**Kick-off: articulated reading floor lamp**

Hotels and home customers want a floor lamp that stands beside an armchair or bed and brings light over a book, then stays where it is put. We need an articulated floor lamp with a metal shade, in polished nickel to match our wall lamps. Plan for 2,000 a year.

**Use**
- The shade's centre reaches at least 750 mm from the stand's centreline.
- With the shade level, its lower edge can be set anywhere from 1.0 to 1.35 m above the floor.
- Every pose holds with at least a quarter more grip than the lamp's own weight needs.
- If a joint must be released or tightened, one hand does it without tools, with at most 60 N and, if it turns, within half a turn. The other hand may hold the light.
- The switch is at the light.

**Stand**
- The footprint is at most 350 mm across, and the whole lamp weighs at most 13 kg.
- It stands on an 8 degree slope in its worst pose.

**Electrical**
- 120 V, NEMA 5-15 outlet, dry rooms, UL 153.
- It takes an E26 A19 bulb, 60 mm by 110 mm, up to 60 W. The bulb must not show below the shade's edge.
- Wiring stays out of sight, and no joint may wind it up or pinch it.
- Touchable metal must stay safe if a wire fails.

**Cost**
Aim for 190 dollars ex works without the bulb, and keep tooling under 40,000 dollars.

**Means**
Our shop turns, mills, bends tube, cuts and spins sheet, welds, brazes, polishes and assembles. Regular suppliers cover castings, forgings, pressings, mouldings, springs, plating, painting, glass, textiles and electrical fittings.

The designer's answer:

**What the reach costs**

1. **Full reach sets the load.** I estimate 2.1 kg beyond the lowest joint, centred 0.53 m out: 2.1 × 9.81 × 0.53 = 10.9 N m. The elbow sees about 5.5 N m and the head joint 1.0 N m. A quarter in hand asks for 13.6 N m at the lowest joint.

2. **Two arms, not one.** A single arm for 750 mm of reach would be about 563 mm long, with 187 mm from head joint to shade centre. It gives only one distance at each height. Arms of 300 and 380 mm on a joint 897 mm up let the reader choose both. They lie side by side, 25.6 mm apart, because each joint stacks two 25 mm halves.

3. **Friction, not balance.** A counterweight on a 0.3 m tail needs 10.9 / (9.81 × 0.3) = 3.7 kg. That takes an 11.4 kg lamp to 15.1 kg, over the limit, and saving it in the base would only lift that mass 0.9 m into the air. Balance springs need linkages that add cost. I choose three joints clamped by short levers.

**Making a 37 mm joint hold**

4. **A cone multiplies the grip.** At 1,250 N of clamp and a friction of 0.2, a flat ring of 15.6 mm mean radius holds 0.2 × 1,250 × 15.6 = 3.9 N m, which is too little. A 15 degree cone divides that by sin 15° and holds 15.1 N m. The greased washer adds about 1 N m, for 16 in all. Since tan 15° is 0.27, the cone still lets go at that friction. Dry brass on steel can exceed 0.27 and wedge, so the friction must be measured before the angle is fixed. A 0.8 mm stainless ring runs dry between the brass cones and carries earth across.

5. **A spring makes the lever gradual.** One disc spring, compressed 0.3 mm, spreads the clamp over 108 degrees on a 1 mm pitch. A pair would take 0.6 mm, or 216 degrees from slack to locked, which is more than half a turn. The user can ease a joint and still feel drag.

6. **The arm must not turn the lever.** The bolt is knurled into the fixed half. A washer keyed on its square bears on the moving half, so arm movement stops there. A nylon patch on the thread resists creep.

7. **The cable goes through the joint.** A 22 mm room round a 7.8 mm shank leaves 7.1 mm for a 4.6 mm cable. A lug in a curved track stops the lowest joint at 90 degrees each way and the others at 135. A 1 mm wall keeps the cable out of the track.

**Carrying the moment to the floor**

8. **Arms.** Steel tube, 12 by 1.5 mm, has a section modulus of 116 mm³: 10,900 / 116 = 94 MPa at most, against 235. Tubes are brazed 24 mm deep in the sockets, so no thread cuts their wall.

9. **Column.** Steel tube, 25 by 1.5 mm, sees 10,900 / 614 = 18 MPa. Brazed inserts give it threads. The cap's 11.8 mm relief with its 7 mm bore would see 77 MPa if it carried the bending alone. Tightening to 20 N m adds tension and twist, still to be worked out against the brass's yield.

10. **Base.** The moment moves the lamp's centre of mass 10.9 / (11.4 × 9.81) = 0.098 m off the column, at an estimated height of 240 mm. A 296 mm pad leaves 50 mm, so it tips near 12 degrees. A 250 mm base would leave about 23 mm and tip below 6. I take 305 mm.

11. **Iron under a spun cover.** A 13 mm steel plate would weigh enough, but needs a separate wiring box and column seat. One grey iron casting of about 7.4 kg gives weight, seat, wiring room and cord channel. A 0.8 mm brass cover carries the finish, which keeps costly metal thin.

**Light without glare**

12. **The bulb lies across the dome.** The dome has a 99.5 mm radius and a 210 mm rim. The bulb's axis is 52 mm above the dome's centre, so the glass ends 13.5 mm above the rim, and its widest part stays 15 mm from the metal.

13. **Neck and switch.** A cone houses the lampholder and leads into the dome. The holder's own rotary switch is worked by a long-stemmed knob under the neck.

14. **Three cores.** All the outer metal can be touched and the wiring flexes, so an earth runs to the weight and the holder. The cable keeps its jacket into the holder, and the plug has a 3 A fuse.

**How 2,000 a year are made**

- Shade, cover and neck: spun brass C260. Formers cost far less than drawing dies, which the tooling limit favours. Bends are rounded, and the shade's bead needs a split mandrel.
- Joint halves: hot-forged brass CW617N, then machined. They part through the socket's axis, with draft on the rim.
- Weight: sand cast with one core, with 4 degrees of draft; seats turned, holes tapped, painted black.
- Collar, cap, hubs, lever pins and knob: turned brass C360. Column inserts: turned steel. Column and arms: sawn from stock steel tube.
- Bolts: cold-headed 23MnB4, thread and knurl rolled, square milled, hardened.
- Keyed washers: stamped C45, hardened. Friction rings: turned from stainless tube.
- Base plate: laser-cut galvanised steel. Floor pad: die-cut felt.
- Visible metal: polished and nickel plated after brazing, with threads and cones masked.
- Bought: disc springs, shims, lamp nipples, nuts, screws, holder, knob insert, cord grip, terminal block, bushings, lock washers, earth tags, cable tie, cable and plug.

**Order of assembly**

1. Braze the inserts into the column, the halves to the arms with their axes parallel in a jig, and the neck to the shade. Polish and plate.
2. Press bolts into fixed halves and pins into hubs. Screw nipple, cap and first half to the column with thread lock.
3. Clamp the neck to the head half. Wire the holder, tie its cable, then fit holder and knob.
4. Work from the head down: feed the cable through each open joint, leave the loop its far stop needs, and close it with ring, washer, spring, shim and lever.
5. Stack collar, cover and weight on the nipple. Tighten the nut to 20 N m.
6. Fit the cord, connect block and earth, then close the base and add pad and bulb.
7. Test earth, polarity, light, grip and stability.

**Check against the brief**

- Reach 750 mm: met, 300 + 380 + 41 + 146 = 867 mm.
- Shade edge from 1.0 to 1.35 m: met, 853 mm with arms level to 1,533 mm with arms upright.
- Grip with a quarter in hand: not shown. At a friction of 0.2 the lowest joint holds 16 N m, but 14.2 once the washer rocks, against 13.6 on estimated masses. To be tested. At 0.15 the cone alone holds 11.3 N m, and the lever must be turned further.
- Lever force 60 N: estimated at 33 to 47 N including the patch, and up to 58 N with the spring pressed flat; to be tested. If it exceeds 60 N, the lever pin must be longer.
- Half a turn: met, 108 degrees from fully slack to locked, and 144 with the spring pressed flat. The eased settings lie 60 to 90 degrees back from locked.
- Switch at the light: met.
- Footprint 350 mm: met, 305 mm, or about 306 over the cord bushing.
- Mass 13 kg: met, 11.4 kg.
- Slope of 8 degrees: met by calculation, near 12 with the arms level and about 11 with them slightly raised.
- Bulb hidden: met, 13.5 mm above the rim.
- Supply and bulb: met, a 125 V NEMA 5-15P plug and an E26 holder rated 250 W.
- Wiring hidden: met inside the lamp. Not wound up or pinched: the stops and the walled cable room are there for this, but how the slack loop lies over the full travel is to be tested.
- Safe metal and UL 153, including shade temperature: to be tested.
- Cost and tooling: not costed; parts and tools must be priced before release. The iron weight, the spinnings and one clamp set used three times serve them.

**Trade-offs I accept**

- An eased arm at long reach sinks unless it is held.
- There is no swivel; the user turns the whole base.
- The keyed washer's play lets it rock 6 degrees, or 12 at worst. Of 108 degrees that costs up to a ninth of the clamp, and leaves 16 × 8/9 = 14.2 N m at the lowest joint, against 13.6. This one stays open: 4% is too thin on estimates, so the square must fit closer or the cone must grow.
- The lever pin sits only one foot diameter from the hub's end.
- Only the brazing jig locates the neck on the shade.

design.py (build123d, millimetres) builds the pieces and their assembly, and ends with product, the parts list, where each made piece names the folder of its shop programs. Its other words: bodies: what moves as one, the first standing still; joins: how the copies of a body hold; joints: a tree, each at 0 in the pose drawn; after: joints that move first; holds_by: the pair that keeps a setting, or hand, or load; stops: copies that meet at the end of a range; cables: drawn only; order: each copy with the way it comes from, and how far; show: about six seconds of the product at work; comes_out: pulls right out; in_place: wound, tied or threaded where it sits; yearly: how many are made in a year; spec: the ratings, loads, sizes and flows of such a product; tolerances: datums, sizes and fits that matter, by piece.

FILE: design.py
"""Pharmacy floor lamp: a weighted stand, two arms and a dome shade on three lever-locked friction pivots."""
from collections import namedtuple
from math import cos, radians, sin, tan

from build123d import *


Thread = namedtuple("Thread", "d pitch drill relief_d relief_w", defaults=(0, 0, 0))
IPS_8 = Thread(10.3, 0.941, 9.1)  # 1/8-27 IPS straight lamp thread
IPS_4 = Thread(13.7, 1.411, 12.2, 11.8, 3.15)  # 1/4-18 IPS straight lamp thread
M3, M4, M6 = Thread(3, 0.5, 2.5), Thread(4, 0.7, 3.3), Thread(6, 1, 5)
MANDREL = Thread(2.85, 0.706)  # 4-36, as on the spindle of a turn-knob lampholder
E26 = Thread(26.3, 3.629)  # E26 medium screw
WIRE_WAY = 7

# Base
BASE_D, BASE_H = 305, 55
SHEET = 0.8  # cover, base plate and shade
SKIRT_Z, LEDGE_Z, CROWN_D, CROWN_R = 4.5, 16.5, 292, 295
SEAT_D, NIPPLE_HOLE = 32, 14  # flat under the collar
EXIT_D, EXIT_Z = 8, 9.7  # cord hole at the back
FELT_D, FELT_BORE, FELT_T = 296, 118, 2
WEIGHT_D, WEIGHT_RIM, WEIGHT_MID, CAST_DRAFT, CAST_R = 297, 12, 14, 4, 3
HUB_D, HUB_H, HUB_TOP, WEIGHT_H = 120, 41, 49, BASE_H - SHEET - FELT_T
RECESS_D, RECESS_H, SPOT_D, SPOT_Z = 91, 27.5, 80, 30  # room for the nut and the wiring
PLATE_D, PLATE_PLAY, PLATE_SEAT, PLATE_PCD, PLATE_HOLE = 112, 1, 2, 102, 3.4  # lid of that room
CHANNEL_W, CHANNEL_H, NOTCH_W, NOTCH_Y = 13, 8.5, 20, 128  # way for the cord
CLAMP_AT, CLAMP_PITCH, EARTH_AT, BLOCK_AT = (-26, 0), 18, (26, 0), (0, -27)
STUD_DEPTH, STUD_DRILL = 9, 11.1  # tapped holes
CLAMP_HOLES = [(CLAMP_AT[0] + s * CLAMP_PITCH / 2, CLAMP_AT[1]) for s in (-1, 1)]
PLATE_HOLES = [tuple(p.position)[:2] for p in PolarLocations(PLATE_PCD / 2, 3, 30)]
TAPPED = [*[(M4, (*p, SPOT_Z)) for p in (*CLAMP_HOLES, EARTH_AT)], (M3, (*BLOCK_AT, SPOT_Z)), *[(M3, (*p, PLATE_SEAT)) for p in PLATE_HOLES]]
CAST_LEAN = tan(radians(CAST_DRAFT))

# Column
COLUMN_D, COLUMN_L, COLLAR_D, COLLAR_H, EDGE_R = 25, 791, 31.5, 4.5, 1
CAP_D, CAP_H, INSERT_FLANGE = 29, 3, 2.5
COLUMN_WALL, COLLAR_SEAT, COLLAR_BORE = 1.5, INSERT_FLANGE, COLUMN_D + 0.2
INSERT_D, INSERT_L = COLUMN_D - 2 * COLUMN_WALL - 0.25, 22
STUB_L = 18  # the cap's two threaded ends
BASE_NIPPLE_L, HEAD_NIPPLE_L, HEAD_NIPPLE_END = 63.5, 38, 24.5

# Pivot halves: the socket lies along x, the mating face looks up
DISC_D, DISC_T, DISC_R = 37, 25, 1.5
FORGE_DRAFT = 1.5  # on the rim
SOCKET_ROOT, ROOT_D, SOCKET_L, TIP_D, SHORT_L = 13.5, 24.4, 52, 16.5, 41
ARM_SEAT_D, ARM_SEAT_L, TAP_DEPTH, TAP_DRILL, PORT_END = 12.1, 24, 20.5, 23, 9
CAVITY_D, CAVITY_H, BOLT_HOLE = 22, 17.5, 8  # the cord room is plain and round, its edges rounded by tumbling
CONE_D, CONE_L, CONE_ANGLE, FACE_GAP = 34, 5, 15, 0.6  # friction seat: mouth, depth and slope
RING_T, RING_L = 0.8, CONE_L - FACE_GAP
GUARD_T, LUG_W, LUG_H, LUG_ARC, LUG_PLAY = 1, 3, 4, 30, 0.3  # a wall parts the stop's track from the cord room
SPOT_FACE_D, HEAD_SEAT, SPRING_SEAT = 18.5, 2, 4  # depths for the bolt's head and for washer and spring
FIRST_TRAVEL, TRAVEL = 90, 135  # each way from straight
FACE_Z, STEP, LUG_R = DISC_T / 2, DISC_T + FACE_GAP, CAVITY_D / 2 + GUARD_T + LUG_W / 2
CONE_LEAN = tan(radians(CONE_ANGLE))
SPIGOT_R = CONE_D / 2 - RING_T + FACE_GAP * CONE_LEAN

# Pivot clamp: thread and washers are greased. Locked, the spring presses with 1250 N, and the dry cone (brass on steel, 0.2) holds 16 N m
BUTTON_D, BUTTON_H, BUTTON_R = 18, 4, 2  # the bolt's head
SHANK_D, KNURL_D, KNURL_L = 7.8, BOLT_HOLE + 0.08, 5.5  # rolling raises the knurl's crests 0.2 over this
SQUARE_AF, SQUARE_L, BOLT_THREAD_L, ROLLING_D = 6.2, 4.5, 10, 5.35  # the square keys the washer
WASHER_D, WASHER_T, WASHER_PLAY, WASHER_R = 18, 2, 0.25, 1  # its square is punched, and slides freely on the bolt's
SPRING_D, SPRING_BORE, SPRING_T, SPRING_H = 18, 9.2, 1, 1.1  # DIN 2093 A 18, 1.4 high when free: drawn as locked, its rim on the keyed washer
SHIM_D, SHIM_T = 12, 1  # DIN 988: keeps the spring's edge off the brass hub
GRIP, STACK = STEP + DISC_T - HEAD_SEAT - SPRING_SEAT, WASHER_T + SPRING_H + SHIM_T
SHANK_L = GRIP + WASHER_T + 0.3  # ends inside the spring, well short of the shim
NUT_D, NUT_L, NUT_CHAMFER, LEVER_Z = 15, 23.5, 1.2, 17.5
NUT_TAP, NUT_DRILL = 9.5, 11
LEVER_D, LEVER_L = 8, 51
FOOT_D, FOOT_L, FOOT_R, LEVER_KNURL = 6, 10, 0.4, 8  # the pin's knurled foot, pressed in up to its shoulder
LEVER_SHOULDER, LEVER_SPOT_D = 6, LEVER_D + 0.1  # the shoulder sits in a spot face, so far from the hub's axis
LEVER_SEAT_D, LEVER_SEAT_L, LEVER_LEAD = FOOT_D - 0.05, FOOT_L + 0.5, 0.5

# Arms and pose (degrees from +x toward +z)
ARM_D, LOWER_L, UPPER_L = 12, 300, 380
ARM_WALL = 1.5
ARM_SHOULDER = SOCKET_L - ARM_SEAT_L
LOWER_A, UPPER_A, HEAD_A = 77.5, 195, 157
LEVER_A = (128, -50, 111)

# Head: z runs along the neck, x toward the top of the dome
NECK_D, NECK_ANGLE, BEND_R = 24, 13.5, 2
NECK_T, NECK_BLANK = 1.5, 103  # wall, and length as spun
DOME_R, DOME_Z, DOME_DROP = 99.5, 146, 52
RIM_D, RIM_Z, RIM_H = 210, 8.5, 4.8
PORT_D, PORT_ANGLE, NECK_HOLE = 48, 33, 10.5
KEY_Z, KEY_HOLE, STEM_D, KEY_L = 32, 9, 7, 45.5
KNOB_D, KNOB_L, KNOB_WAIST, KNOB_BEAD = 12, 11, 10.6, 2
KEY_FOOT, SPINDLE_L, KEY_INSERT_D, KEY_INSERT_L, KEY_BORE = 12.5, 4.5, 4, 5.5, 3.95
HOLDER_Z, HOLDER_L, CONTACT_Z, TERMINAL_Y, TERMINAL_Z = 14, 64, 53, 13.5, 38
BULB_D, BULB_L = 60, 110  # A19

# Bought lamp hardware as (outside, thickness)
BASE_LOCK, BASE_NUT = (21, 1), (19, 14)
HEAD_LOCK, HEAD_NUT = (17.5, 1), (14, 11)

# Wiring: an SVT 18/3 cord to the terminal block; from there a 200 C cable, 3 x 18 AWG in FEP, keeps its jacket right into the holder
CORD_D, CORE_D, CABLE_D, LEAD_D, TAG_T = 6, 2.1, 4.6, 1.7, 0.8
CLAMP_EAR, CLAMP_GAP = 4, CORD_D - 1.5  # the saddle squeezes the cord by a quarter
BLOCK, BLOCK_FOOT, POLE_Y, POLE_Z = (16, 20, 12), 5, 6.5, 4
LINER_L, LINER_FLANGE, TIE_W = 5, (11, 1), 2.5  # bush in the base nipple, and tie in the holder's cap

UP = (Align.CENTER, Align.CENTER, Align.MIN)
DOWN = (Align.CENTER, Align.CENTER, Align.MAX)


def corners(builder, *points):
    return [builder.vertices().sort_by_distance(p)[0] for p in points]


def spun(mandrel, wall, mouth):
    """Sheet laid over a mandrel's half section; mouth is 0 if it opens downward, -1 if upward."""
    with BuildPart() as shell:
        with BuildSketch(Plane.XZ):
            add(mandrel)
        revolve(axis=Axis.Z)
        offset(amount=wall, openings=shell.faces().filter_by(Plane.XY).sort_by(Axis.Z)[mouth])
    return shell.part


def cover_mandrel():
    top, r = BASE_H - SHEET, BASE_D / 2 - SHEET
    foot, edge = (CROWN_D / 2, LEDGE_Z - SHEET), (r, LEDGE_Z - SHEET)
    with BuildSketch() as section:
        with BuildLine():
            Polyline(foot, edge, (r, SKIRT_Z), (0, SKIRT_Z), (0, top), (SEAT_D / 2, top))
            RadiusArc((SEAT_D / 2, top), foot, CROWN_R)
        make_face()
        fillet(corners(section, edge), 2 * SHEET)
        fillet(corners(section, foot), 3 * SHEET)
    return section.sketch


def make_base_cover():
    with BuildPart() as cover:
        add(spun(cover_mandrel(), SHEET, 0))
        Hole(NIPPLE_HOLE / 2)
        with Locations(Plane.XZ.offset(-BASE_D / 2)), Locations((0, EXIT_Z)):
            Cylinder(EXIT_D / 2, 10, mode=Mode.SUBTRACT)
    return cover.part


def weight_body(stock=0):
    r, top = WEIGHT_D / 2, WEIGHT_H + stock
    rounded = [(r - WEIGHT_RIM * CAST_LEAN, WEIGHT_RIM), (HUB_D / 2, WEIGHT_MID), (HUB_D / 2 - (HUB_H - WEIGHT_MID) * CAST_LEAN, HUB_H), (SEAT_D / 2, HUB_TOP)]
    with BuildPart() as body:
        with BuildSketch(Plane.XZ) as section:
            Polygon((0, 0), (r, 0), *rounded, (SEAT_D / 2 - (top - HUB_TOP) * CAST_LEAN, top), (0, top), align=None)
            fillet(corners(section, *rounded), CAST_R)
        revolve(axis=Axis.Z)
        with BuildSketch(), Locations((0, r)):
            RectangleRounded(NOTCH_W, 2 * (r - NOTCH_Y), CAST_R)
        extrude(amount=WEIGHT_MID, taper=-CAST_DRAFT, mode=Mode.SUBTRACT)
    return body.part


def weight_pocket():
    """The recess for nut and wiring, and the cord's channel out to the notch."""
    with BuildPart() as pocket:
        Cone(RECESS_D / 2, RECESS_D / 2 - RECESS_H * CAST_LEAN, RECESS_H, align=UP)
        fillet(pocket.edges().group_by(Axis.Z)[-1], CAST_R)
        with BuildSketch(Plane.XZ) as channel:
            Trapezoid(CHANNEL_W, CHANNEL_H, 90 - CAST_DRAFT, align=(Align.CENTER, Align.MIN))
            fillet(channel.vertices().group_by(Axis.Y)[-1], CAST_R)
        extrude(amount=-NOTCH_Y)
    return pocket.part


def make_weight():
    with BuildPart() as weight:
        add(weight_body())
        add(weight_pocket(), mode=Mode.SUBTRACT)
        Cylinder(SPOT_D / 2, SPOT_Z, align=UP, mode=Mode.SUBTRACT)
        Hole(NIPPLE_HOLE / 2)
        Cylinder((PLATE_D + PLATE_PLAY) / 2, PLATE_SEAT, align=UP, mode=Mode.SUBTRACT)
        for size, at in TAPPED:
            with Locations(at):
                Cylinder(size.d / 2, STUD_DEPTH, align=UP, mode=Mode.SUBTRACT)
                Cylinder(size.drill / 2, STUD_DRILL, align=UP, mode=Mode.SUBTRACT)
    return weight.part


def make_ring(outer, bore, length):
    with BuildPart() as ring:
        with BuildSketch():
            Circle(outer / 2)
            Circle(bore / 2, mode=Mode.SUBTRACT)
        extrude(amount=length)
    return ring.part


def make_floor_pad():
    return make_ring(FELT_D, FELT_BORE, FELT_T)


def make_base_plate():
    with BuildPart() as plate:
        Cylinder(PLATE_D / 2, SHEET, align=UP)
        with Locations(*PLATE_HOLES):
            Hole(PLATE_HOLE / 2)
    return plate.part


def make_foot_collar():
    with BuildPart() as collar:
        Cylinder(COLLAR_D / 2, COLLAR_H, align=UP)
        fillet(collar.edges().group_by(Axis.Z)[-1], EDGE_R)
        with Locations((0, 0, COLLAR_H)):
            CounterBoreHole(NIPPLE_HOLE / 2, COLLAR_BORE / 2, COLLAR_SEAT)
    return collar.part


def make_column():
    return make_ring(COLUMN_D, COLUMN_D - 2 * COLUMN_WALL, COLUMN_L)


def make_column_insert():
    with BuildPart() as insert:
        Cylinder(COLUMN_D / 2, INSERT_FLANGE, align=UP)
        Cylinder(INSERT_D / 2, INSERT_L, align=UP)
        Hole(IPS_4.d / 2)
    return insert.part


def stub_outline(thread, length):
    """A threaded end as (radius, height over its shoulder): relief, thread, chamfer."""
    r, lead = thread.d / 2, round(0.7 * thread.pitch, 1)
    return [(thread.relief_d / 2, 0), (thread.relief_d / 2, thread.relief_w), (r, thread.relief_w), (r, length - lead), (r - lead, length)]


def make_column_cap():
    end = [(r, CAP_H / 2 + z) for r, z in stub_outline(IPS_4, STUB_L)]
    with BuildPart() as cap:
        with BuildSketch(Plane.XZ) as section:
            Polygon((0, 0), (CAP_D / 2, 0), (CAP_D / 2, CAP_H / 2), *end, (0, end[-1][1]), align=None)
            fillet(corners(section, (CAP_D / 2, CAP_H / 2)), EDGE_R)
            mirror(about=Plane.XZ)
        revolve(axis=Axis.Z)
        Hole(WIRE_WAY / 2)
    return cap.part


def make_arm(centres):
    return make_ring(ARM_D, ARM_D - 2 * ARM_WALL, centres - 2 * ARM_SHOULDER)


def make_lower_arm():
    return make_arm(LOWER_L)


def make_upper_arm():
    return make_arm(UPPER_L)


def half_forging(reach, top, top_r=0):
    """Disc and tapered socket, parted through the socket's axis."""
    lean, r = tan(radians(FORGE_DRAFT)), DISC_D / 2
    end_d = ROOT_D + (TIP_D - ROOT_D) * (reach - SOCKET_ROOT) / (SOCKET_L - SOCKET_ROOT)
    outer, inner = (r - FACE_Z * lean, -FACE_Z), (r - top * lean, top)
    with BuildPart() as forging:
        with BuildSketch(Plane.XZ) as section:
            Polygon((0, -FACE_Z), outer, (r, 0), inner, (0, top), align=None)
            fillet(corners(section, outer), DISC_R)
            if top_r:
                fillet(corners(section, inner), top_r)
        revolve(axis=Axis.Z)
        with Locations(Plane.YZ.offset(SOCKET_ROOT)):
            Cone(ROOT_D / 2, end_d / 2, reach - SOCKET_ROOT, align=UP)
    return forging.part


def half_body(reach, thread, spot_depth):
    """What all halves share: cord room, bolt hole, spot face, and a socket that is tapped, or plain for an arm."""
    with BuildPart() as half:
        add(half_forging(reach, FACE_Z))
        with Locations((0, 0, FACE_Z)):
            Cylinder(CAVITY_D / 2, CAVITY_H, align=DOWN, mode=Mode.SUBTRACT)
        with Locations(Pos(0, 0, -FACE_Z) * Rot(180, 0, 0)):
            CounterBoreHole(BOLT_HOLE / 2, SPOT_FACE_D / 2, spot_depth)
        with Locations(Plane.YZ.offset(reach)):
            Cylinder(IPS_8.drill / 2, reach - PORT_END, align=DOWN, mode=Mode.SUBTRACT)
            if thread:
                Cylinder(thread.drill / 2, TAP_DRILL, align=DOWN, mode=Mode.SUBTRACT)
                Cylinder(thread.d / 2, TAP_DEPTH, align=DOWN, mode=Mode.SUBTRACT)
            else:
                Cylinder(ARM_SEAT_D / 2, ARM_SEAT_L, align=DOWN, mode=Mode.SUBTRACT)
    return half.part


def lug_arc(middle, span):
    return Edge.make_circle(LUG_R, start_angle=middle - span / 2, end_angle=middle + span / 2)


def fixed_half(reach, thread, travel):
    """Has the conical seat; a curved track in the seat's floor ends the lug's travel."""
    with BuildPart() as half:
        add(half_body(reach, thread, HEAD_SEAT))
        with Locations((0, 0, FACE_Z)):
            Cone(CONE_D / 2 - CONE_L * CONE_LEAN, CONE_D / 2, CONE_L, align=DOWN, mode=Mode.SUBTRACT)
        with BuildSketch(Plane.XY.offset(FACE_Z - CONE_L)):
            SlotArc(lug_arc(180, 2 * travel + LUG_ARC), LUG_W)
        extrude(amount=-LUG_H, mode=Mode.SUBTRACT)
    return half.part


def moving_half(reach, thread):
    """Carries the cone, whose end covers the track, and the stop lug."""
    with BuildPart() as half:
        add(half_body(reach, thread, SPRING_SEAT))
        with Locations((0, 0, FACE_Z)):
            Cone(SPIGOT_R, SPIGOT_R - CONE_L * CONE_LEAN, CONE_L, align=UP)
            Cylinder(CAVITY_D / 2, CONE_L, align=UP, mode=Mode.SUBTRACT)
        with BuildSketch(Plane.XY.offset(FACE_Z + CONE_L)):
            SlotArc(lug_arc(0, LUG_ARC), LUG_W - 2 * LUG_PLAY)
        extrude(amount=LUG_H)
    return half.part


def make_column_half():
    return fixed_half(SHORT_L, IPS_4, FIRST_TRAVEL)


def make_bolt_half():
    return fixed_half(SOCKET_L, None, TRAVEL)


def make_lever_half():
    return moving_half(SOCKET_L, None)


def make_head_half():
    return moving_half(SHORT_L, IPS_8)


def make_friction_ring():
    """Bare steel between the two bare brass cones: it also carries the earth from half to half."""
    large, small = CONE_D / 2, CONE_D / 2 - RING_L * CONE_LEAN
    with BuildPart() as ring:
        Cone(small, large, RING_L, align=DOWN)
        Cone(small - RING_T, large - RING_T, RING_L, align=DOWN, mode=Mode.SUBTRACT)
    return ring.part


def make_pivot_bolt():
    with BuildPart() as bolt:
        Cylinder(BUTTON_D / 2, BUTTON_H, align=DOWN)
        fillet(bolt.edges().group_by(Axis.Z)[0], BUTTON_R)
        Cylinder(KNURL_D / 2, KNURL_L, align=UP)  # straight knurl, keys it in the fixed half
        Cylinder(SHANK_D / 2, SHANK_L, align=UP)
        with Locations((0, 0, SHANK_L)), PolarLocations((SQUARE_AF + SHANK_D) / 2, 4):
            Box(SHANK_D, SHANK_D, SQUARE_L, align=DOWN, mode=Mode.SUBTRACT)
        with Locations((0, 0, SHANK_L)):
            Cylinder(ROLLING_D / 2, M6.pitch, align=UP)
        with Locations((0, 0, SHANK_L + M6.pitch)):
            Cylinder(M6.d / 2, BOLT_THREAD_L - M6.pitch, align=UP)
    return bolt.part


def make_keyed_washer():
    with BuildPart() as washer:
        with BuildSketch():
            Circle(WASHER_D / 2)
            RectangleRounded(SQUARE_AF + WASHER_PLAY, SQUARE_AF + WASHER_PLAY, WASHER_R, mode=Mode.SUBTRACT)
        extrude(amount=WASHER_T)
    return washer.part


def make_lever_hub():
    with BuildPart() as hub:
        Cylinder(NUT_D / 2, NUT_L, align=UP)
        chamfer(hub.edges().group_by(Axis.Z)[-1], NUT_CHAMFER)
        Cylinder(M6.d / 2, NUT_TAP, align=UP, mode=Mode.SUBTRACT)
        Cylinder(M6.drill / 2, NUT_DRILL, align=UP, mode=Mode.SUBTRACT)
        with Locations(Pos(LEVER_SHOULDER, 0, LEVER_Z) * Rot(0, 90, 0)):
            Cylinder(LEVER_SPOT_D / 2, NUT_D, align=UP, mode=Mode.SUBTRACT)
            CounterSinkHole(LEVER_SEAT_D / 2, LEVER_SEAT_D / 2 + LEVER_LEAD, LEVER_SEAT_L, 90)
    return hub.part


def make_lever_pin():
    with BuildPart() as pin:
        Cylinder(LEVER_D / 2, LEVER_L - LEVER_SHOULDER, align=UP)
        fillet(pin.edges().group_by(Axis.Z)[-1], EDGE_R)
        Cylinder(FOOT_D / 2, FOOT_L, align=DOWN)
        fillet(pin.edges().filter_by(GeomType.CIRCLE).group_by(Axis.Z)[1].sort_by(SortBy.RADIUS)[0], FOOT_R)
        chamfer(pin.edges().group_by(Axis.Z)[0], LEVER_LEAD)
    return pin.part


def shade_section(inset):
    """Half the dome with its bead, which rolls the cut edge inward; inset from the outer face."""
    with BuildSketch() as section:
        Circle(DOME_R - inset)
        with Locations((0, RIM_Z + RIM_H / 2)):
            SlotOverall(RIM_D - 2 * inset, RIM_H - 2 * inset)
        with Locations((0, RIM_Z + inset)):
            Rectangle(RIM_D, RIM_D, align=Align.MIN, mode=Mode.INTERSECT)
        fillet(corners(section, (DOME_R - inset, RIM_Z + RIM_H)), BEND_R + inset)
    return section.sketch


def make_shade():
    with BuildPart() as shade:
        with BuildSketch(Plane.XZ):
            add(shade_section(0))
            add(shade_section(SHEET), mode=Mode.SUBTRACT)
            Rectangle((RIM_D - RIM_H) / 2, RIM_Z + SHEET, align=Align.MIN, mode=Mode.SUBTRACT)
        revolve(axis=Axis.Z)
        with Locations(Rot(0, 90 - PORT_ANGLE, 0)):
            Cylinder(PORT_D / 2, RIM_D, align=UP, mode=Mode.SUBTRACT)
    return shade.part


def neck_mandrel():
    r, flare = NECK_D / 2 - NECK_T / cos(radians(NECK_ANGLE)), tan(radians(NECK_ANGLE))
    heel = (r + NECK_T * flare, NECK_T)
    with BuildSketch() as section:
        Polygon((0, NECK_T), heel, (r + NECK_BLANK * flare, NECK_BLANK), (0, NECK_BLANK), align=None)
        fillet(corners(section, heel), BEND_R)
    return section.sketch


def make_neck():
    with BuildPart() as neck:
        add(spun(neck_mandrel(), NECK_T, -1))
        with Locations((-DOME_DROP, 0, DOME_Z)):
            Sphere(DOME_R, rotation=(90, 0, 0), mode=Mode.SUBTRACT)
        Hole(NECK_HOLE / 2)
        with Locations(Plane.YZ), Locations((0, KEY_Z)):
            Cylinder(KEY_HOLE / 2, DOME_R, align=DOWN, mode=Mode.SUBTRACT)
    return neck.part


def make_switch_knob():
    foot, step = KEY_L - KNOB_L, (KNOB_D - KNOB_WAIST) / 2
    with BuildPart() as knob:
        with BuildSketch(Plane.XZ):
            Polygon((0, 0), (STEM_D / 2, 0), (STEM_D / 2, foot), (KNOB_D / 2, foot), (KNOB_D / 2, foot + KNOB_BEAD - step),
                    (KNOB_WAIST / 2, foot + KNOB_BEAD), (KNOB_WAIST / 2, KEY_L - KNOB_BEAD), (KNOB_D / 2, KEY_L - KNOB_BEAD + step),
                    (KNOB_D / 2, KEY_L), (0, KEY_L), align=None)
        revolve(axis=Axis.Z)
        Cylinder(KEY_BORE / 2, KEY_INSERT_L, align=UP, mode=Mode.SUBTRACT)
    return knob.part


# Bought parts, to their outside sizes

def make_hex_nut(flats, height, bore):
    with BuildPart() as nut:
        with BuildSketch():
            RegularPolygon(flats / 2, 6, major_radius=False)
            Circle(bore / 2, mode=Mode.SUBTRACT)
        extrude(amount=height)
    return nut.part

def make_screw(size, length, head_d, head_h):
    with BuildPart() as screw:
        Cylinder(head_d / 2, head_h, align=UP)
        fillet(screw.edges().group_by(Axis.Z)[-1], head_h / 2)
        Cylinder(size.d / 2, length, align=DOWN)
    return screw.part

def make_spring_washer():
    inner, outer = SPRING_BORE / 2, SPRING_D / 2
    with BuildPart() as spring:
        with BuildSketch(Plane.XZ):
            Polygon((inner, -SPRING_H), (outer, -SPRING_T), (outer, 0), (inner, SPRING_T - SPRING_H), align=None)
        revolve(axis=Axis.Z)
    return spring.part


def make_lampholder():
    end, roof = HOLDER_Z + HOLDER_L, 32
    liner = [(15, 44), (15, 28), (15.5, 28), (15.5, 44)]  # fibre, between the terminals and the neck
    with BuildPart() as holder:
        with BuildSketch(Plane.XZ):
            Polygon((IPS_8.d / 2, HOLDER_Z), (7, HOLDER_Z), (7, 20), (12, 25), (12, 44), *liner, (17, 46), (17, end), (E26.d / 2, end),
                    (E26.d / 2, CONTACT_Z), (0, CONTACT_Z), (0, roof), (8, roof), (8, HEAD_NIPPLE_END), (IPS_8.d / 2, HEAD_NIPPLE_END), align=None)
        revolve(axis=Axis.Z)
        with PolarLocations(0, 3, -90, 270):  # neutral, earth and live: a window and a screw for each
            with Locations(Plane.YZ * Pos(0, roof - 3)):
                Box(6, 6, TERMINAL_Y, align=UP, mode=Mode.SUBTRACT)
            with Locations(Plane.YZ * Pos(0, TERMINAL_Z)):
                Cylinder(3.5, TERMINAL_Y, align=UP)
        with Locations(Pos(-KEY_FOOT - 5, 0, KEY_Z) * Rot(0, -90, 0)):
            CounterBoreHole(3.05, KEY_HOLE / 2, 5, 9)
        with Locations(Pos(4 - KEY_FOOT, 0, KEY_Z) * Rot(0, -90, 0)):  # keeps the spindle's collar
            Cylinder(3.85, 1.1, align=UP, mode=Mode.SUBTRACT)
    return holder.part


def make_switch_spindle():
    with BuildPart() as spindle:
        Cylinder(3, 4, align=DOWN)
        with Locations((0, 0, -4)):
            Cylinder(3.8, 1, align=UP)
        Cylinder(MANDREL.d / 2, SPINDLE_L, align=UP)
    return spindle.part


def make_bulb():
    r, centre = BULB_D / 2, BULB_L - BULB_D / 2
    waist = (r * cos(radians(30)), centre - r * sin(radians(30)))
    with BuildPart() as bulb:
        with BuildSketch(Plane.XZ):
            with BuildLine():
                Polyline((0, BULB_L), (0, 0), (5, 0), (E26.d / 2, 6), (E26.d / 2, HOLDER_Z + HOLDER_L - CONTACT_Z), (15, 32))
                dome = ThreePointArc((0, BULB_L), (r, centre), waist)
                TangentArc(waist, (15, 32), tangent=dome % 1)
            make_face()
        revolve(axis=Axis.Z)
    return bulb.part


def make_cord_bushing():
    with BuildPart() as bushing:
        with BuildSketch(Plane.XZ):
            r, wall = EXIT_D / 2, SHEET + 0.1
            Polygon((3.2, 1.2), (3.2, -3), (r - 0.2, -3), (r + 0.3, -wall), (r, -wall), (r, 0), (r + 0.75, 0), (r + 0.75, 1.2), align=None)
        revolve(axis=Axis.Z, revolution_arc=335)  # slit, so that the barb can pass
    return bushing.part


def make_wire_bush():
    with BuildPart() as bush:
        Cylinder(LINER_FLANGE[0] / 2, LINER_FLANGE[1], align=DOWN)
        Cylinder(IPS_8.drill / 2 + 0.025, LINER_L, align=UP)  # its barbed ribs are drawn squeezed
        Hole(WIRE_WAY / 2)
    return bush.part


def make_cord_clamp():
    with BuildPart() as clamp:
        with BuildSketch():
            SlotCenterToCenter(CLAMP_PITCH, 8)
        extrude(amount=CLAMP_EAR)
        Box(CLAMP_PITCH - 8.5, 8, CLAMP_GAP + 3, align=UP)
        with BuildSketch(Plane.XZ):
            SlotOverall(2 * CLAMP_GAP, CORD_D, rotation=90)
        extrude(amount=4, both=True, mode=Mode.SUBTRACT)
        with GridLocations(CLAMP_PITCH, 0, 2, 1):
            Hole(2.15)
    return clamp.part


def make_terminal_block():
    with BuildPart() as block:
        Box(*BLOCK, align=UP)
        with Locations((0, 0, BLOCK[2])):
            CounterBoreHole(1.7, 3.1, BLOCK[2] - BLOCK_FOOT)
        with Locations(Plane.YZ), Locations((-POLE_Y, POLE_Z), (POLE_Y, POLE_Z)):
            Hole(1.5)
    return block.part


def make_lead_tie():
    with BuildPart() as tie:
        Cylinder(CABLE_D / 2 + 1, TIE_W, align=UP)
        with Locations((-CABLE_D / 2 - 2, 0)):
            Box(4, 4.5, TIE_W + 1.5, align=UP)
        Hole(CABLE_D / 2)
    return tie.part


def make_earth_tag():
    with BuildPart() as tag:
        Cylinder(4, TAG_T, align=UP)
        with Locations((5, 0, 0)):
            Box(4, 3.5, TAG_T, align=UP)
        with Locations((9.5, 0, 0)):
            Box(7, 3.5, 3, align=UP)
        Hole(2.15)
    return tag.part


def make_plug():
    with BuildPart() as plug:  # NEMA 5-15
        with Locations((0, 15, 11)):
            Box(22, 30, 22)
        fillet(plug.edges().filter_by(Axis.Y), 4)
        with Locations((-6.35, 38, 6), (6.35, 38, 6)):
            Box(1.5, 16, 6.35)
        with Locations((0, 39.5, 17.9)):
            Cylinder(2.4, 19, rotation=(90, 0, 0))
    return plug.part


# Places

def way(angle):
    return Vector(cos(radians(angle)), 0, sin(radians(angle)))


COLUMN_Z = BASE_H + COLLAR_H - COLLAR_SEAT
CAP_Z = COLUMN_Z + COLUMN_L + 2 * INSERT_FLANGE
BACK = Vector(0, 1, 0)
ANGLES, LENGTHS, SIDES = (90, LOWER_A, UPPER_A, HEAD_A), (LOWER_L, UPPER_L, 0), (BACK, -BACK, BACK)
FIXED, MOVING, HUBS, centre = [], [], [], Vector(0, 0, CAP_Z + CAP_H + SHORT_L)
for i, side in enumerate(SIDES):
    FIXED.append(Plane(centre, -way(ANGLES[i]), side))
    MOVING.append(Plane(centre + side * STEP, way(ANGLES[i + 1]), -side))
    HUBS.append(Plane(centre + side * (STEP + FACE_Z - SPRING_SEAT + STACK), way(LEVER_A[i]), side))
    centre += side * STEP + way(ANGLES[i + 1]) * LENGTHS[i]
BOLTS = [p.offset(HEAD_SEAT - FACE_Z) for p in FIXED]
HEAD = Plane(MOVING[2].origin + way(HEAD_A) * SHORT_L, way(HEAD_A - 90), way(HEAD_A))
KEY = Plane(HEAD.from_local_coords((-KEY_FOOT, 0, KEY_Z)), HEAD.z_dir, -HEAD.x_dir)
UNDER = Plane((0, 0, FELT_T + SPOT_Z), (1, 0, 0), (0, 0, -1))
NIPPLE_Z = COLUMN_Z + INSERT_L - 2 - BASE_NIPPLE_L
PLATE_Z, FLIP = FELT_T + PLATE_SEAT - SHEET, Rot(180, 0, 0)
PLUG_AT = Vector(36, 320, 0)  # the 2.4 m cord is drawn short

if __name__ == "__main__":
    insert, bolt_half, lever_half, screw = make_column_insert(), make_bolt_half(), make_lever_half(), make_screw(M4, 10, 8, 3.1)
    ring, bolt, washer, hub, pin = make_friction_ring(), make_pivot_bolt(), make_keyed_washer(), make_lever_hub(), make_lever_pin()
    spring, shim, tag, button = make_spring_washer(), make_ring(SHIM_D, M6.d + 0.1, SHIM_T), make_earth_tag(), make_screw(M3, 8, 5.7, 1.65)
    assembly = Compound(children=[
        Pos(0, 0, FELT_T) * make_weight(),  # Weight-1
        Pos() * make_floor_pad(),  # Floor pad-1
        Pos(0, 0, PLATE_Z) * make_base_plate(),  # Base plate-1
        *[Pos(*p, PLATE_Z) * FLIP * button for p in PLATE_HOLES],  # Plate screw
        Pos() * make_base_cover(),  # Base cover-1
        Pos(0, 0, BASE_H) * make_foot_collar(),  # Foot collar-1
        Pos(0, 0, COLUMN_Z + INSERT_FLANGE) * make_column(),  # Column-1
        *[p * insert for p in (Pos(0, 0, COLUMN_Z), Pos(0, 0, CAP_Z) * FLIP)],  # Column insert
        Pos(0, 0, NIPPLE_Z) * make_ring(IPS_4.d, IPS_8.drill, BASE_NIPPLE_L),  # Base nipple-1
        Pos(0, 0, NIPPLE_Z) * make_wire_bush(),  # Port bush-1
        UNDER * make_ring(BASE_LOCK[0], NIPPLE_HOLE, BASE_LOCK[1]),  # Base lock washer-1
        UNDER.offset(BASE_LOCK[1]) * make_hex_nut(*BASE_NUT, IPS_4.d),  # Base nut-1
        Pos(*CLAMP_AT) * UNDER.location * make_cord_clamp(),  # Cord clamp-1
        *[Pos(*p) * UNDER.offset(CLAMP_EAR).location * screw for p in CLAMP_HOLES],  # Clamp screw
        Pos(*BLOCK_AT) * UNDER.location * make_terminal_block(),  # Terminal block-1
        Pos(*BLOCK_AT) * UNDER.offset(BLOCK_FOOT).location * make_screw(M3, 12, 5.6, 2.4),  # Block screw-1
        *[Pos(*EARTH_AT) * UNDER.offset(k * TAG_T).location * Rot(0, 0, 90 - 180 * k) * tag for k in (0, 1)],  # Earth tag
        Pos(*EARTH_AT) * UNDER.offset(2 * TAG_T).location * make_screw(M4, 8, 8, 3.1),  # Earth screw-1
        Pos(0, BASE_D / 2, EXIT_Z) * Rot(-90, 0, 0) * make_cord_bushing(),  # Cord bushing-1
        Pos(PLUG_AT) * make_plug(),  # Plug-1
        Pos(0, 0, CAP_Z + CAP_H / 2) * make_column_cap(),  # Column cap-1
        FIXED[0] * make_column_half(),  # Column half-1
        *[p * bolt_half for p in FIXED[1:]],  # Bolt half
        *[p * lever_half for p in MOVING[:2]],  # Lever half
        MOVING[2] * make_head_half(),  # Head half-1
        MOVING[0] * Pos(ARM_SHOULDER, 0) * Rot(0, 90, 0) * make_lower_arm(),  # Lower arm-1
        MOVING[1] * Pos(ARM_SHOULDER, 0) * Rot(0, 90, 0) * make_upper_arm(),  # Upper arm-1
        *[p.offset(FACE_Z) * ring for p in FIXED],  # Friction ring
        *[p * bolt for p in BOLTS],  # Pivot bolt
        *[p.offset(GRIP) * washer for p in BOLTS],  # Keyed washer
        *[p.offset(GRIP + WASHER_T) * FLIP * spring for p in BOLTS],  # Spring washer
        *[p.offset(-SHIM_T) * shim for p in HUBS],  # Shim
        *[p * hub for p in HUBS],  # Lever hub
        *[p * Pos(LEVER_SHOULDER, 0, LEVER_Z) * Rot(0, 90, 0) * pin for p in HUBS],  # Lever pin
        HEAD * make_neck(),  # Neck-1
        HEAD * Pos(-DOME_DROP, 0, DOME_Z) * Rot(0, 90, 0) * make_shade(),  # Shade-1
        HEAD.offset(HEAD_NIPPLE_END - HEAD_NIPPLE_L) * make_ring(IPS_8.d, WIRE_WAY, HEAD_NIPPLE_L),  # Head nipple-1
        HEAD.offset(NECK_T) * make_ring(HEAD_LOCK[0], NECK_HOLE, HEAD_LOCK[1]),  # Head lock washer-1
        HEAD.offset(NECK_T + HEAD_LOCK[1]) * make_hex_nut(*HEAD_NUT, IPS_8.d),  # Head nut-1
        HEAD.offset(HEAD_NIPPLE_END) * make_lead_tie(),  # Lead tie-1
        HEAD * make_lampholder(),  # Lampholder-1
        KEY * make_switch_spindle(),  # Switch spindle-1
        KEY * make_switch_knob(),  # Switch knob-1
        KEY * make_ring(KEY_INSERT_D, MANDREL.d, KEY_INSERT_L),  # Knob insert-1
        HEAD.offset(CONTACT_Z) * make_bulb(),  # Bulb-1
    ])


def made(name, material, finish="polished nickel", **more):
    return {name: {"folder": name.lower().replace(" ", "_"), "material": material, "finish": finish, **more}}


def bought(name, what, material, finish, **more):
    return {name: {"bought": what, "material": material, "finish": finish, **more}}


def thread(size, male, start, end, axis=(0, 0, 1), at=(0, 0, 0)):
    return {"male": male, "d": size.d, "pitch": size.pitch, "from": Vector(at) + Vector(axis) * start, "to": Vector(at) + Vector(axis) * end}


def socket(size, mouth, depth):
    return [thread(size, False, mouth, mouth - depth, (1, 0, 0))]


def inner_cable():
    """From the base, up the column and round each pivot's bolt, into the holder's cap."""
    # Each pivot is closed on a loop as long as its far stop needs; the loops are drawn taut
    path = [["stand", CABLE_END, (-1, 0, -1)], ["stand", (8, 0, 7), (-1, 0, 0)], *[["stand", (0, 0, z), (0, 0, 1)] for z in (NIPPLE_Z, CAP_Z)]]
    for i, (a, b) in enumerate(zip(FIXED, MOVING)):
        r, turn = (CAVITY_D + SHANK_D) / 4, a.x_dir.get_signed_angle(b.x_dir, a.z_dir) % 360
        path += [[MEMBERS[i], a.origin + a.x_dir * x, -a.x_dir] for x in (SOCKET_L, CAVITY_D / 2 + 1)]
        for f in (0.25, 0.5, 0.75):
            out = a.x_dir.rotate(Axis((0, 0, 0), a.z_dir), turn * f)
            path.append([MEMBERS[i + (f > 0.5)], a.origin + out * r + a.z_dir * STEP * f, a.z_dir.cross(out) * r * radians(turn) + a.z_dir * STEP])
        path += [[MEMBERS[i + 1], b.origin + b.x_dir * x, b.x_dir] for x in (CAVITY_D / 2 + 1, SOCKET_L)]
    return path + [["head", CABLE_TOP, HEAD.z_dir]]


def wire(d, colour, body, *points):
    return {"d": d, "finish": f"{colour} plastic", "through": [[body, *point] for point in points]}


def pole(side, y):
    """A mouth of the terminal block."""
    return Vector(BLOCK_AT[0] + side * BLOCK[0] / 2, BLOCK_AT[1] + y, UNDER.origin.Z - POLE_Z)


MEMBERS, LEVERS = ("stand", "lower arm", "upper arm", "head"), ("first lever", "elbow lever", "head lever")
PIVOTS, TRAVELS = ("first pivot", "elbow", "head pivot"), (FIRST_TRAVEL, TRAVEL, TRAVEL)
PAIRS = (("Column half-1", "Lever half-1"), ("Bolt half-1", "Lever half-2"), ("Bolt half-2", "Head half-1"))
RANGES = [[s * t - (b - a) for s in (-1, 1)] for t, a, b in zip(TRAVELS, ANGLES, ANGLES[1:])]
GRIPPED, STUD = Vector(*CLAMP_AT, UNDER.origin.Z - CLAMP_GAP / 2), Vector(*EARTH_AT, UNDER.origin.Z - 2)
CORD_END, CABLE_END, CABLE_TOP = GRIPPED + (0, -14, -5), Vector(20, 0, 13), HEAD.origin + HEAD.z_dir * (HEAD_NIPPLE_END + TIE_W + 1)
POLES = (("black", POLE_Y), ("white", -POLE_Y))  # live and neutral
UNSCREWED = 360 * (SHANK_L + BOLT_THREAD_L - GRIP - STACK) / M6.pitch
LOOSE = (60, 75, 90)  # so far back, the spring still presses with 590, 410 and 230 N, and the cones drag with 7.5, 5 and 3 N m
HOLDER = "porcelain E26 lampholder with turn-knob switch, earth terminal, fibre liner and 1/8 IPS cap with set screw, 250 V 250 W"


def washers(n):
    return [f"Keyed washer-{n}", f"Spring washer-{n}", f"Shim-{n}"]


def clamp_set(n):
    # What stays still with a pivot's fixed half; the friction ring is free to slip on either face
    return [f"Friction ring-{n}", f"Pivot bolt-{n}", *washers(n)]


def put(copy, direction, travel):
    return {"put": [copy], "from": direction, "travel": travel}


def close_pivot(n, member):
    side = SIDES[n - 1]
    return [put(f"Friction ring-{n}", -side, 15), put(member, -side, 60), *[put(copy, side, 15) for copy in washers(n)],
            {"group": f"lever {n}", "steps": [{"put": [f"Lever hub-{n}"]}, put(f"Lever pin-{n}", HUBS[n - 1].x_dir, 15)]},
            put(f"@lever {n}", side, 15)]


def inside_shade(copies, along):
    return {"put": copies, "path": [HEAD.z_dir * along, HEAD.x_dir * -90]}


product = {
    "name": "Articulated pharmacy floor lamp",
    "yearly": 2000,
    "pieces": {
        **made("Weight", "cast iron", "black paint", threads=[thread(size, False, 0, STUD_DEPTH, at=at) for size, at in TAPPED]),
        **made("Floor pad", "felt", "black felt"),
        **made("Base plate", "galvanised steel DX51D", "zinc steel"),
        **made("Base cover", "brass C260"),
        **made("Foot collar", "brass C360"),
        **made("Column", "mild steel S235"),
        **made("Column insert", "mild steel S235", threads=[thread(IPS_4, False, 0, INSERT_L)]),
        **made("Column cap", "brass C360", threads=[thread(IPS_4, True, s * (CAP_H / 2 + IPS_4.relief_w), s * (CAP_H / 2 + STUB_L)) for s in (1, -1)]),
        **made("Column half", "brass CW617N", threads=socket(IPS_4, SHORT_L, TAP_DEPTH)),
        **made("Bolt half", "brass CW617N"),
        **made("Lever half", "brass CW617N"),
        **made("Head half", "brass CW617N", threads=socket(IPS_8, SHORT_L, TAP_DEPTH)),
        **made("Lower arm", "mild steel S235"),
        **made("Upper arm", "mild steel S235"),
        **made("Friction ring", "stainless steel 304", "stainless steel"),
        **made("Pivot bolt", "bolt steel 23MnB4", threads=[thread(M6, True, SHANK_L + M6.pitch, SHANK_L + BOLT_THREAD_L)]),  # with a nylon locking patch
        **made("Keyed washer", "steel C45", "blackened steel"),
        **made("Lever hub", "brass C360", threads=[thread(M6, False, 0, NUT_TAP)]),
        **made("Lever pin", "brass C360"),
        **made("Neck", "brass C260"),
        **made("Shade", "brass C260", inside="silver paint"),
        **made("Switch knob", "brass C360"),
        **bought("Knob insert", "knurled brass press-in insert 4-36, 4 x 5.5", "brass", "brass", threads=[thread(MANDREL, False, 0, KEY_INSERT_L)]),
        **bought("Spring washer", "disc spring DIN 2093 A 18 (18 x 9.2 x 1, free height 1.4)", "spring steel", "nickel"),
        **bought("Shim", "hardened shim ring DIN 988 6 x 12 x 1", "spring steel", "steel"),
        "Clamp screw": {"bought": "ISO7045 M4x10"},
        "Block screw": {"bought": "ISO7045 M3x12"},
        "Plate screw": {"bought": "ISO7380 M3x8"},
        "Earth screw": {"bought": "ISO7045 M4x8"},
        **bought("Base nipple", "lamp nipple 1/4 IPS x 63.5", "steel", "zinc steel", threads=[thread(IPS_4, True, 0, BASE_NIPPLE_L)]),
        **bought("Base lock washer", "toothed lock washer 1/4 IPS", "steel", "zinc steel"),
        **bought("Base nut", "tall hex nut 1/4 IPS, 19 x 14", "steel", "zinc steel", threads=[thread(IPS_4, False, 0, BASE_NUT[1])]),
        **bought("Head nipple", "lamp nipple 1/8 IPS x 38", "steel", "zinc steel", threads=[thread(IPS_8, True, 0, HEAD_NIPPLE_L)]),
        **bought("Head lock washer", "toothed lock washer 1/8 IPS", "steel", "zinc steel"),
        **bought("Head nut", "tall hex nut 1/8 IPS, 14 x 11", "steel", "zinc steel", threads=[thread(IPS_8, False, 0, HEAD_NUT[1])]),
        **bought("Cord clamp", "ribbed two-screw cord grip saddle (strain relief clamp) for 6 mm cord", "PA6", "black plastic"),
        **bought("Terminal block", "2-pole screw terminal block, 10 A", "PA6", "white plastic"),
        **bought("Cord bushing", "nylon snap bushing (grommet) for an 8 mm hole", "PA6", "black plastic", flexible=True),
        **bought("Port bush", "ribbed nylon push-in wire bushing, bore 7", "PA6", "black plastic"),
        **bought("Lead tie", "heat-stabilised cable tie, as strain relief", "PA6", "black plastic"),
        **bought("Earth tag", "toothed ring terminal M4", "brass", "tin"),
        **bought("Plug", "moulded mains plug NEMA 5-15P, 125 V, with a 3 A fuse in its live pole", "PVC", "black plastic", grams=25),
        **bought("Lampholder", HOLDER, "porcelain", "white", grams=65,
                 threads=[thread(IPS_8, False, HOLDER_Z, HEAD_NIPPLE_END), thread(E26, False, CONTACT_Z, HOLDER_Z + HOLDER_L)]),
        **bought("Switch spindle", HOLDER, "brass", "brass", threads=[thread(MANDREL, True, 0, SPINDLE_L)]),
        **bought("Bulb", "bulb A19 E26 120 V 60 W", "glass", "white glass", grams=30, threads=[thread(E26, True, 6, 24)]),
    },
    "bodies": {
        "stand": ["Weight-1", "Column half-1", *clamp_set(1)],
        "lower arm": ["Lever half-1", "Lower arm-1", "Bolt half-1", *clamp_set(2)],
        "upper arm": ["Lever half-2", "Upper arm-1", "Bolt half-2", *clamp_set(3)],
        "head": ["Head half-1", "Neck-1", "Shade-1", "Head nipple-1", "Head lock washer-1", "Head nut-1", "Lead tie-1", "Lampholder-1", "Bulb-1"],
        "knob": ["Switch spindle-1", "Switch knob-1", "Knob insert-1"],
        **{lever: [f"Lever hub-{n}", f"Lever pin-{n}"] for n, lever in enumerate(LEVERS, 1)},
    },
    "joins": [
        ["Column insert-1", "Column-1", "solder"], ["Column insert-2", "Column-1", "solder"], ["Neck-1", "Shade-1", "solder"],  # silver braze by torch, in a jig, before plating
        ["Floor pad-1", "Weight-1", "glue"], ["Cord bushing-1", "Base cover-1", "snap"],
        *[[f"Pivot bolt-{n}", pair[0], "press"] for n, pair in enumerate(PAIRS, 1)],
        *[[f"Lever pin-{n}", f"Lever hub-{n}", "press"] for n in (1, 2, 3)],
        ["Port bush-1", "Base nipple-1", "press"], ["Knob insert-1", "Switch knob-1", "press"],
        # Silver braze by torch, before plating, in a jig that holds the two pivots parallel
        *[[f"{arm} arm-1", f"{half} half-{n}", "solder"] for n, arm in enumerate(("Lower", "Upper"), 1) for half in ("Lever", "Bolt")],
        # Screwed joints with thread lock. The column may face any way, so cap, half and base nut are drawn hard home, with 20 N m
        ["Column cap-1", "Column insert-2", "glue"], ["Column cap-1", "Column half-1", "glue"],
        ["Base nipple-1", "Column insert-1", "glue"], ["Base nut-1", "Base nipple-1", "glue"],
        ["Head nipple-1", "Head half-1", "glue"], ["Lampholder-1", "Head nipple-1", "glue"], ["Knob insert-1", "Switch spindle-1", "glue"],
    ],

    "joints": [
        # A lever is locked at 0 and can be turned 35 degrees on, until its spring lies flat
        *[{"name": lever, "type": "screw", "on": MEMBERS[i], "moves": lever, "at": HUBS[i].origin, "axis": SIDES[i], "pitch": M6.pitch,
           "range": [0, UNSCREWED], "comes_out": True} for i, lever in enumerate(LEVERS)],
        *[{"name": pivot, "type": "hinge", "on": MEMBERS[i], "moves": MEMBERS[i + 1], "at": FIXED[i].origin, "axis": -BACK, "range": RANGES[i],
           "after": {LEVERS[i]: LOOSE[i]}, "holds_by": [f"Friction ring-{i + 1}", PAIRS[i][1]]} for i, pivot in enumerate(PIVOTS)],
        {"name": "switch", "type": "hinge", "on": "head", "moves": "knob", "at": KEY.origin, "axis": -KEY.z_dir},  # clicks on in one direction only
    ],

    "stops": [{"joint": pivot, "at": end, "between": PAIRS[i]} for i, pivot in enumerate(PIVOTS) for end in RANGES[i]],
    "cables": [
        wire(CORD_D, "black", "stand", (PLUG_AT + (0, 0, 11), -BACK), ((20, 230, CORD_D / 2), (-0.2, -1, 0)),
             *[((0, BASE_D / 2 + y, EXIT_Z), -BACK) for y in (4, -4)],
             *[((0, y, FELT_T + (PLATE_SEAT + CHANNEL_H) / 2), -BACK) for y in (NOTCH_Y, RECESS_D / 2)],
             (GRIPPED + BACK * 4, -BACK), (GRIPPED - BACK * 4, -BACK), (CORD_END, (0, -2, -1))),
        {"d": CABLE_D, "finish": "grey plastic", "through": inner_cable()},
        *[wire(CORE_D, colour, "stand", (CORD_END, -BACK), (pole(-1, y), (1, 0, 0))) for colour, y in POLES],
        *[wire(LEAD_D, colour, "stand", (CABLE_END, (1, 0, 1)), ((20, y - 20, 21), (-1, -2, 1)), (pole(1, y), (-1, 0, 0))) for colour, y in POLES],
        # The cord's earth is its longest core, and the last to come taut
        wire(CORE_D, "green", "stand", (CORD_END, (0, -1, -1)), ((0, -32, 12), (1, 0, 0)), ((28, -24, 20), (0, 1, 2)), (STUD - BACK * 13, BACK)),
        wire(LEAD_D, "green", "stand", (CABLE_END, (1, 0, 1)), ((26, 22, 22), (0, 1, 2)), (STUD + BACK * 13, -BACK)),
        *[wire(LEAD_D, colour, "head", (CABLE_TOP, HEAD.z_dir), (CABLE_TOP + out * 9 + HEAD.z_dir, out),
               (HEAD.origin + out * TERMINAL_Y + HEAD.z_dir * (TERMINAL_Z - 3.5), HEAD.z_dir))
          for colour, out in (("black", BACK), ("white", -BACK), ("green", HEAD.x_dir))],
    ],
    "order": [  # from the head down: the holder is wired first, its cable is fed through each open pivot, and what is over is cut off in the base
        *[{"group": arm, "steps": [{"put": [f"{arm}-1"]}, put(f"Lever half-{n}", -way(ANGLES[n]), 30), put(f"Bolt half-{n}", way(ANGLES[n]), 30),
                                   put(f"Pivot bolt-{n + 1}", -SIDES[n], 65)]} for n, arm in enumerate(("Lower arm", "Upper arm"), 1)],
        {"group": "first half", "steps": [{"put": ["Column half-1"]}, put("Pivot bolt-1", -SIDES[0], 65)]},
        {"group": "column", "steps": [{"put": ["Column-1"]}, put("Column insert-1", (0, 0, -1), 30), put("Column insert-2", (0, 0, 1), 30),
                                      put("Base nipple-1", (0, 0, -1), 30), put("Port bush-1", (0, 0, -1), 20),
                                      put("Column cap-1", (0, 0, 1), 25), put("@first half", (0, 0, 1), 25)]},
        {"group": "holder", "steps": [{"put": ["Lampholder-1", "Switch spindle-1"]}, {"put": ["Lead tie-1"], "in_place": "tied"}]},
        {"put": ["Neck-1"]}, put("Shade-1", HEAD.z_dir, 60), put("Head nipple-1", -HEAD.z_dir, 30), put("Head half-1", -HEAD.z_dir, 20),
        inside_shade(["Head lock washer-1"], 130), inside_shade(["Head nut-1"], 130),
        inside_shade(["@holder"], 90),  # its cap is screwed on and locked first, then the wired body is fixed to it
        {"group": "knob", "steps": [{"put": ["Switch knob-1"]}, put("Knob insert-1", -KEY.z_dir, 10)]}, put("@knob", KEY.z_dir, 50),
        *close_pivot(3, "@Upper arm"), *close_pivot(2, "@Lower arm"), *close_pivot(1, "@column"),
        *[put(f"{piece}-1", (0, 0, -1), 60) for piece in ("Foot collar", "Base cover", "Weight", "Base lock washer", "Base nut")],
        put("Cord bushing-1", BACK, 10), put("Plug-1", BACK, 10),
        *[put(copy, (0, 0, -1), 45) for copy in (
            "Terminal block-1", "Block screw-1", "Cord clamp-1", "Clamp screw-1", "Clamp screw-2", "Earth tag-1", "Earth tag-2", "Earth screw-1",
            "Base plate-1", "Plate screw-1", "Plate screw-2", "Plate screw-3", "Floor pad-1")],
        inside_shade(["Bulb-1"], 28),
    ],
    "show": [
        {"move": {"switch": 90}, "seconds": 0.4}, {"light": True, "seconds": 0.4},
        {"move": dict(zip(LEVERS, LOOSE)), "seconds": 0.6},
        {"move": {"first pivot": 13, "elbow": -75, "head pivot": 85}, "seconds": 1.5},
        {"move": {"first pivot": 60, "elbow": -85, "head pivot": 45}, "seconds": 1.2},
        {"move": {"first pivot": -35, "elbow": 10, "head pivot": 50}, "seconds": 1.5},
        {"move": {lever: 0 for lever in LEVERS}, "seconds": 0.6},
    ],
    "tolerances": {  # the square and its washer: at their closest they still slide
        piece: {"features": [{"at": p.position + (0, 0, z), "place": band} for p in PolarLocations(flats / 2, 4)]}
        for piece, flats, z, band in (("Pivot bolt", SQUARE_AF, SHANK_L - 1, 0.06), ("Keyed washer", SQUARE_AF + WASHER_PLAY, WASHER_T / 2, 0.05))},
    "spec": {"volts": 120, "watts": 60, "grams": 11400},
}
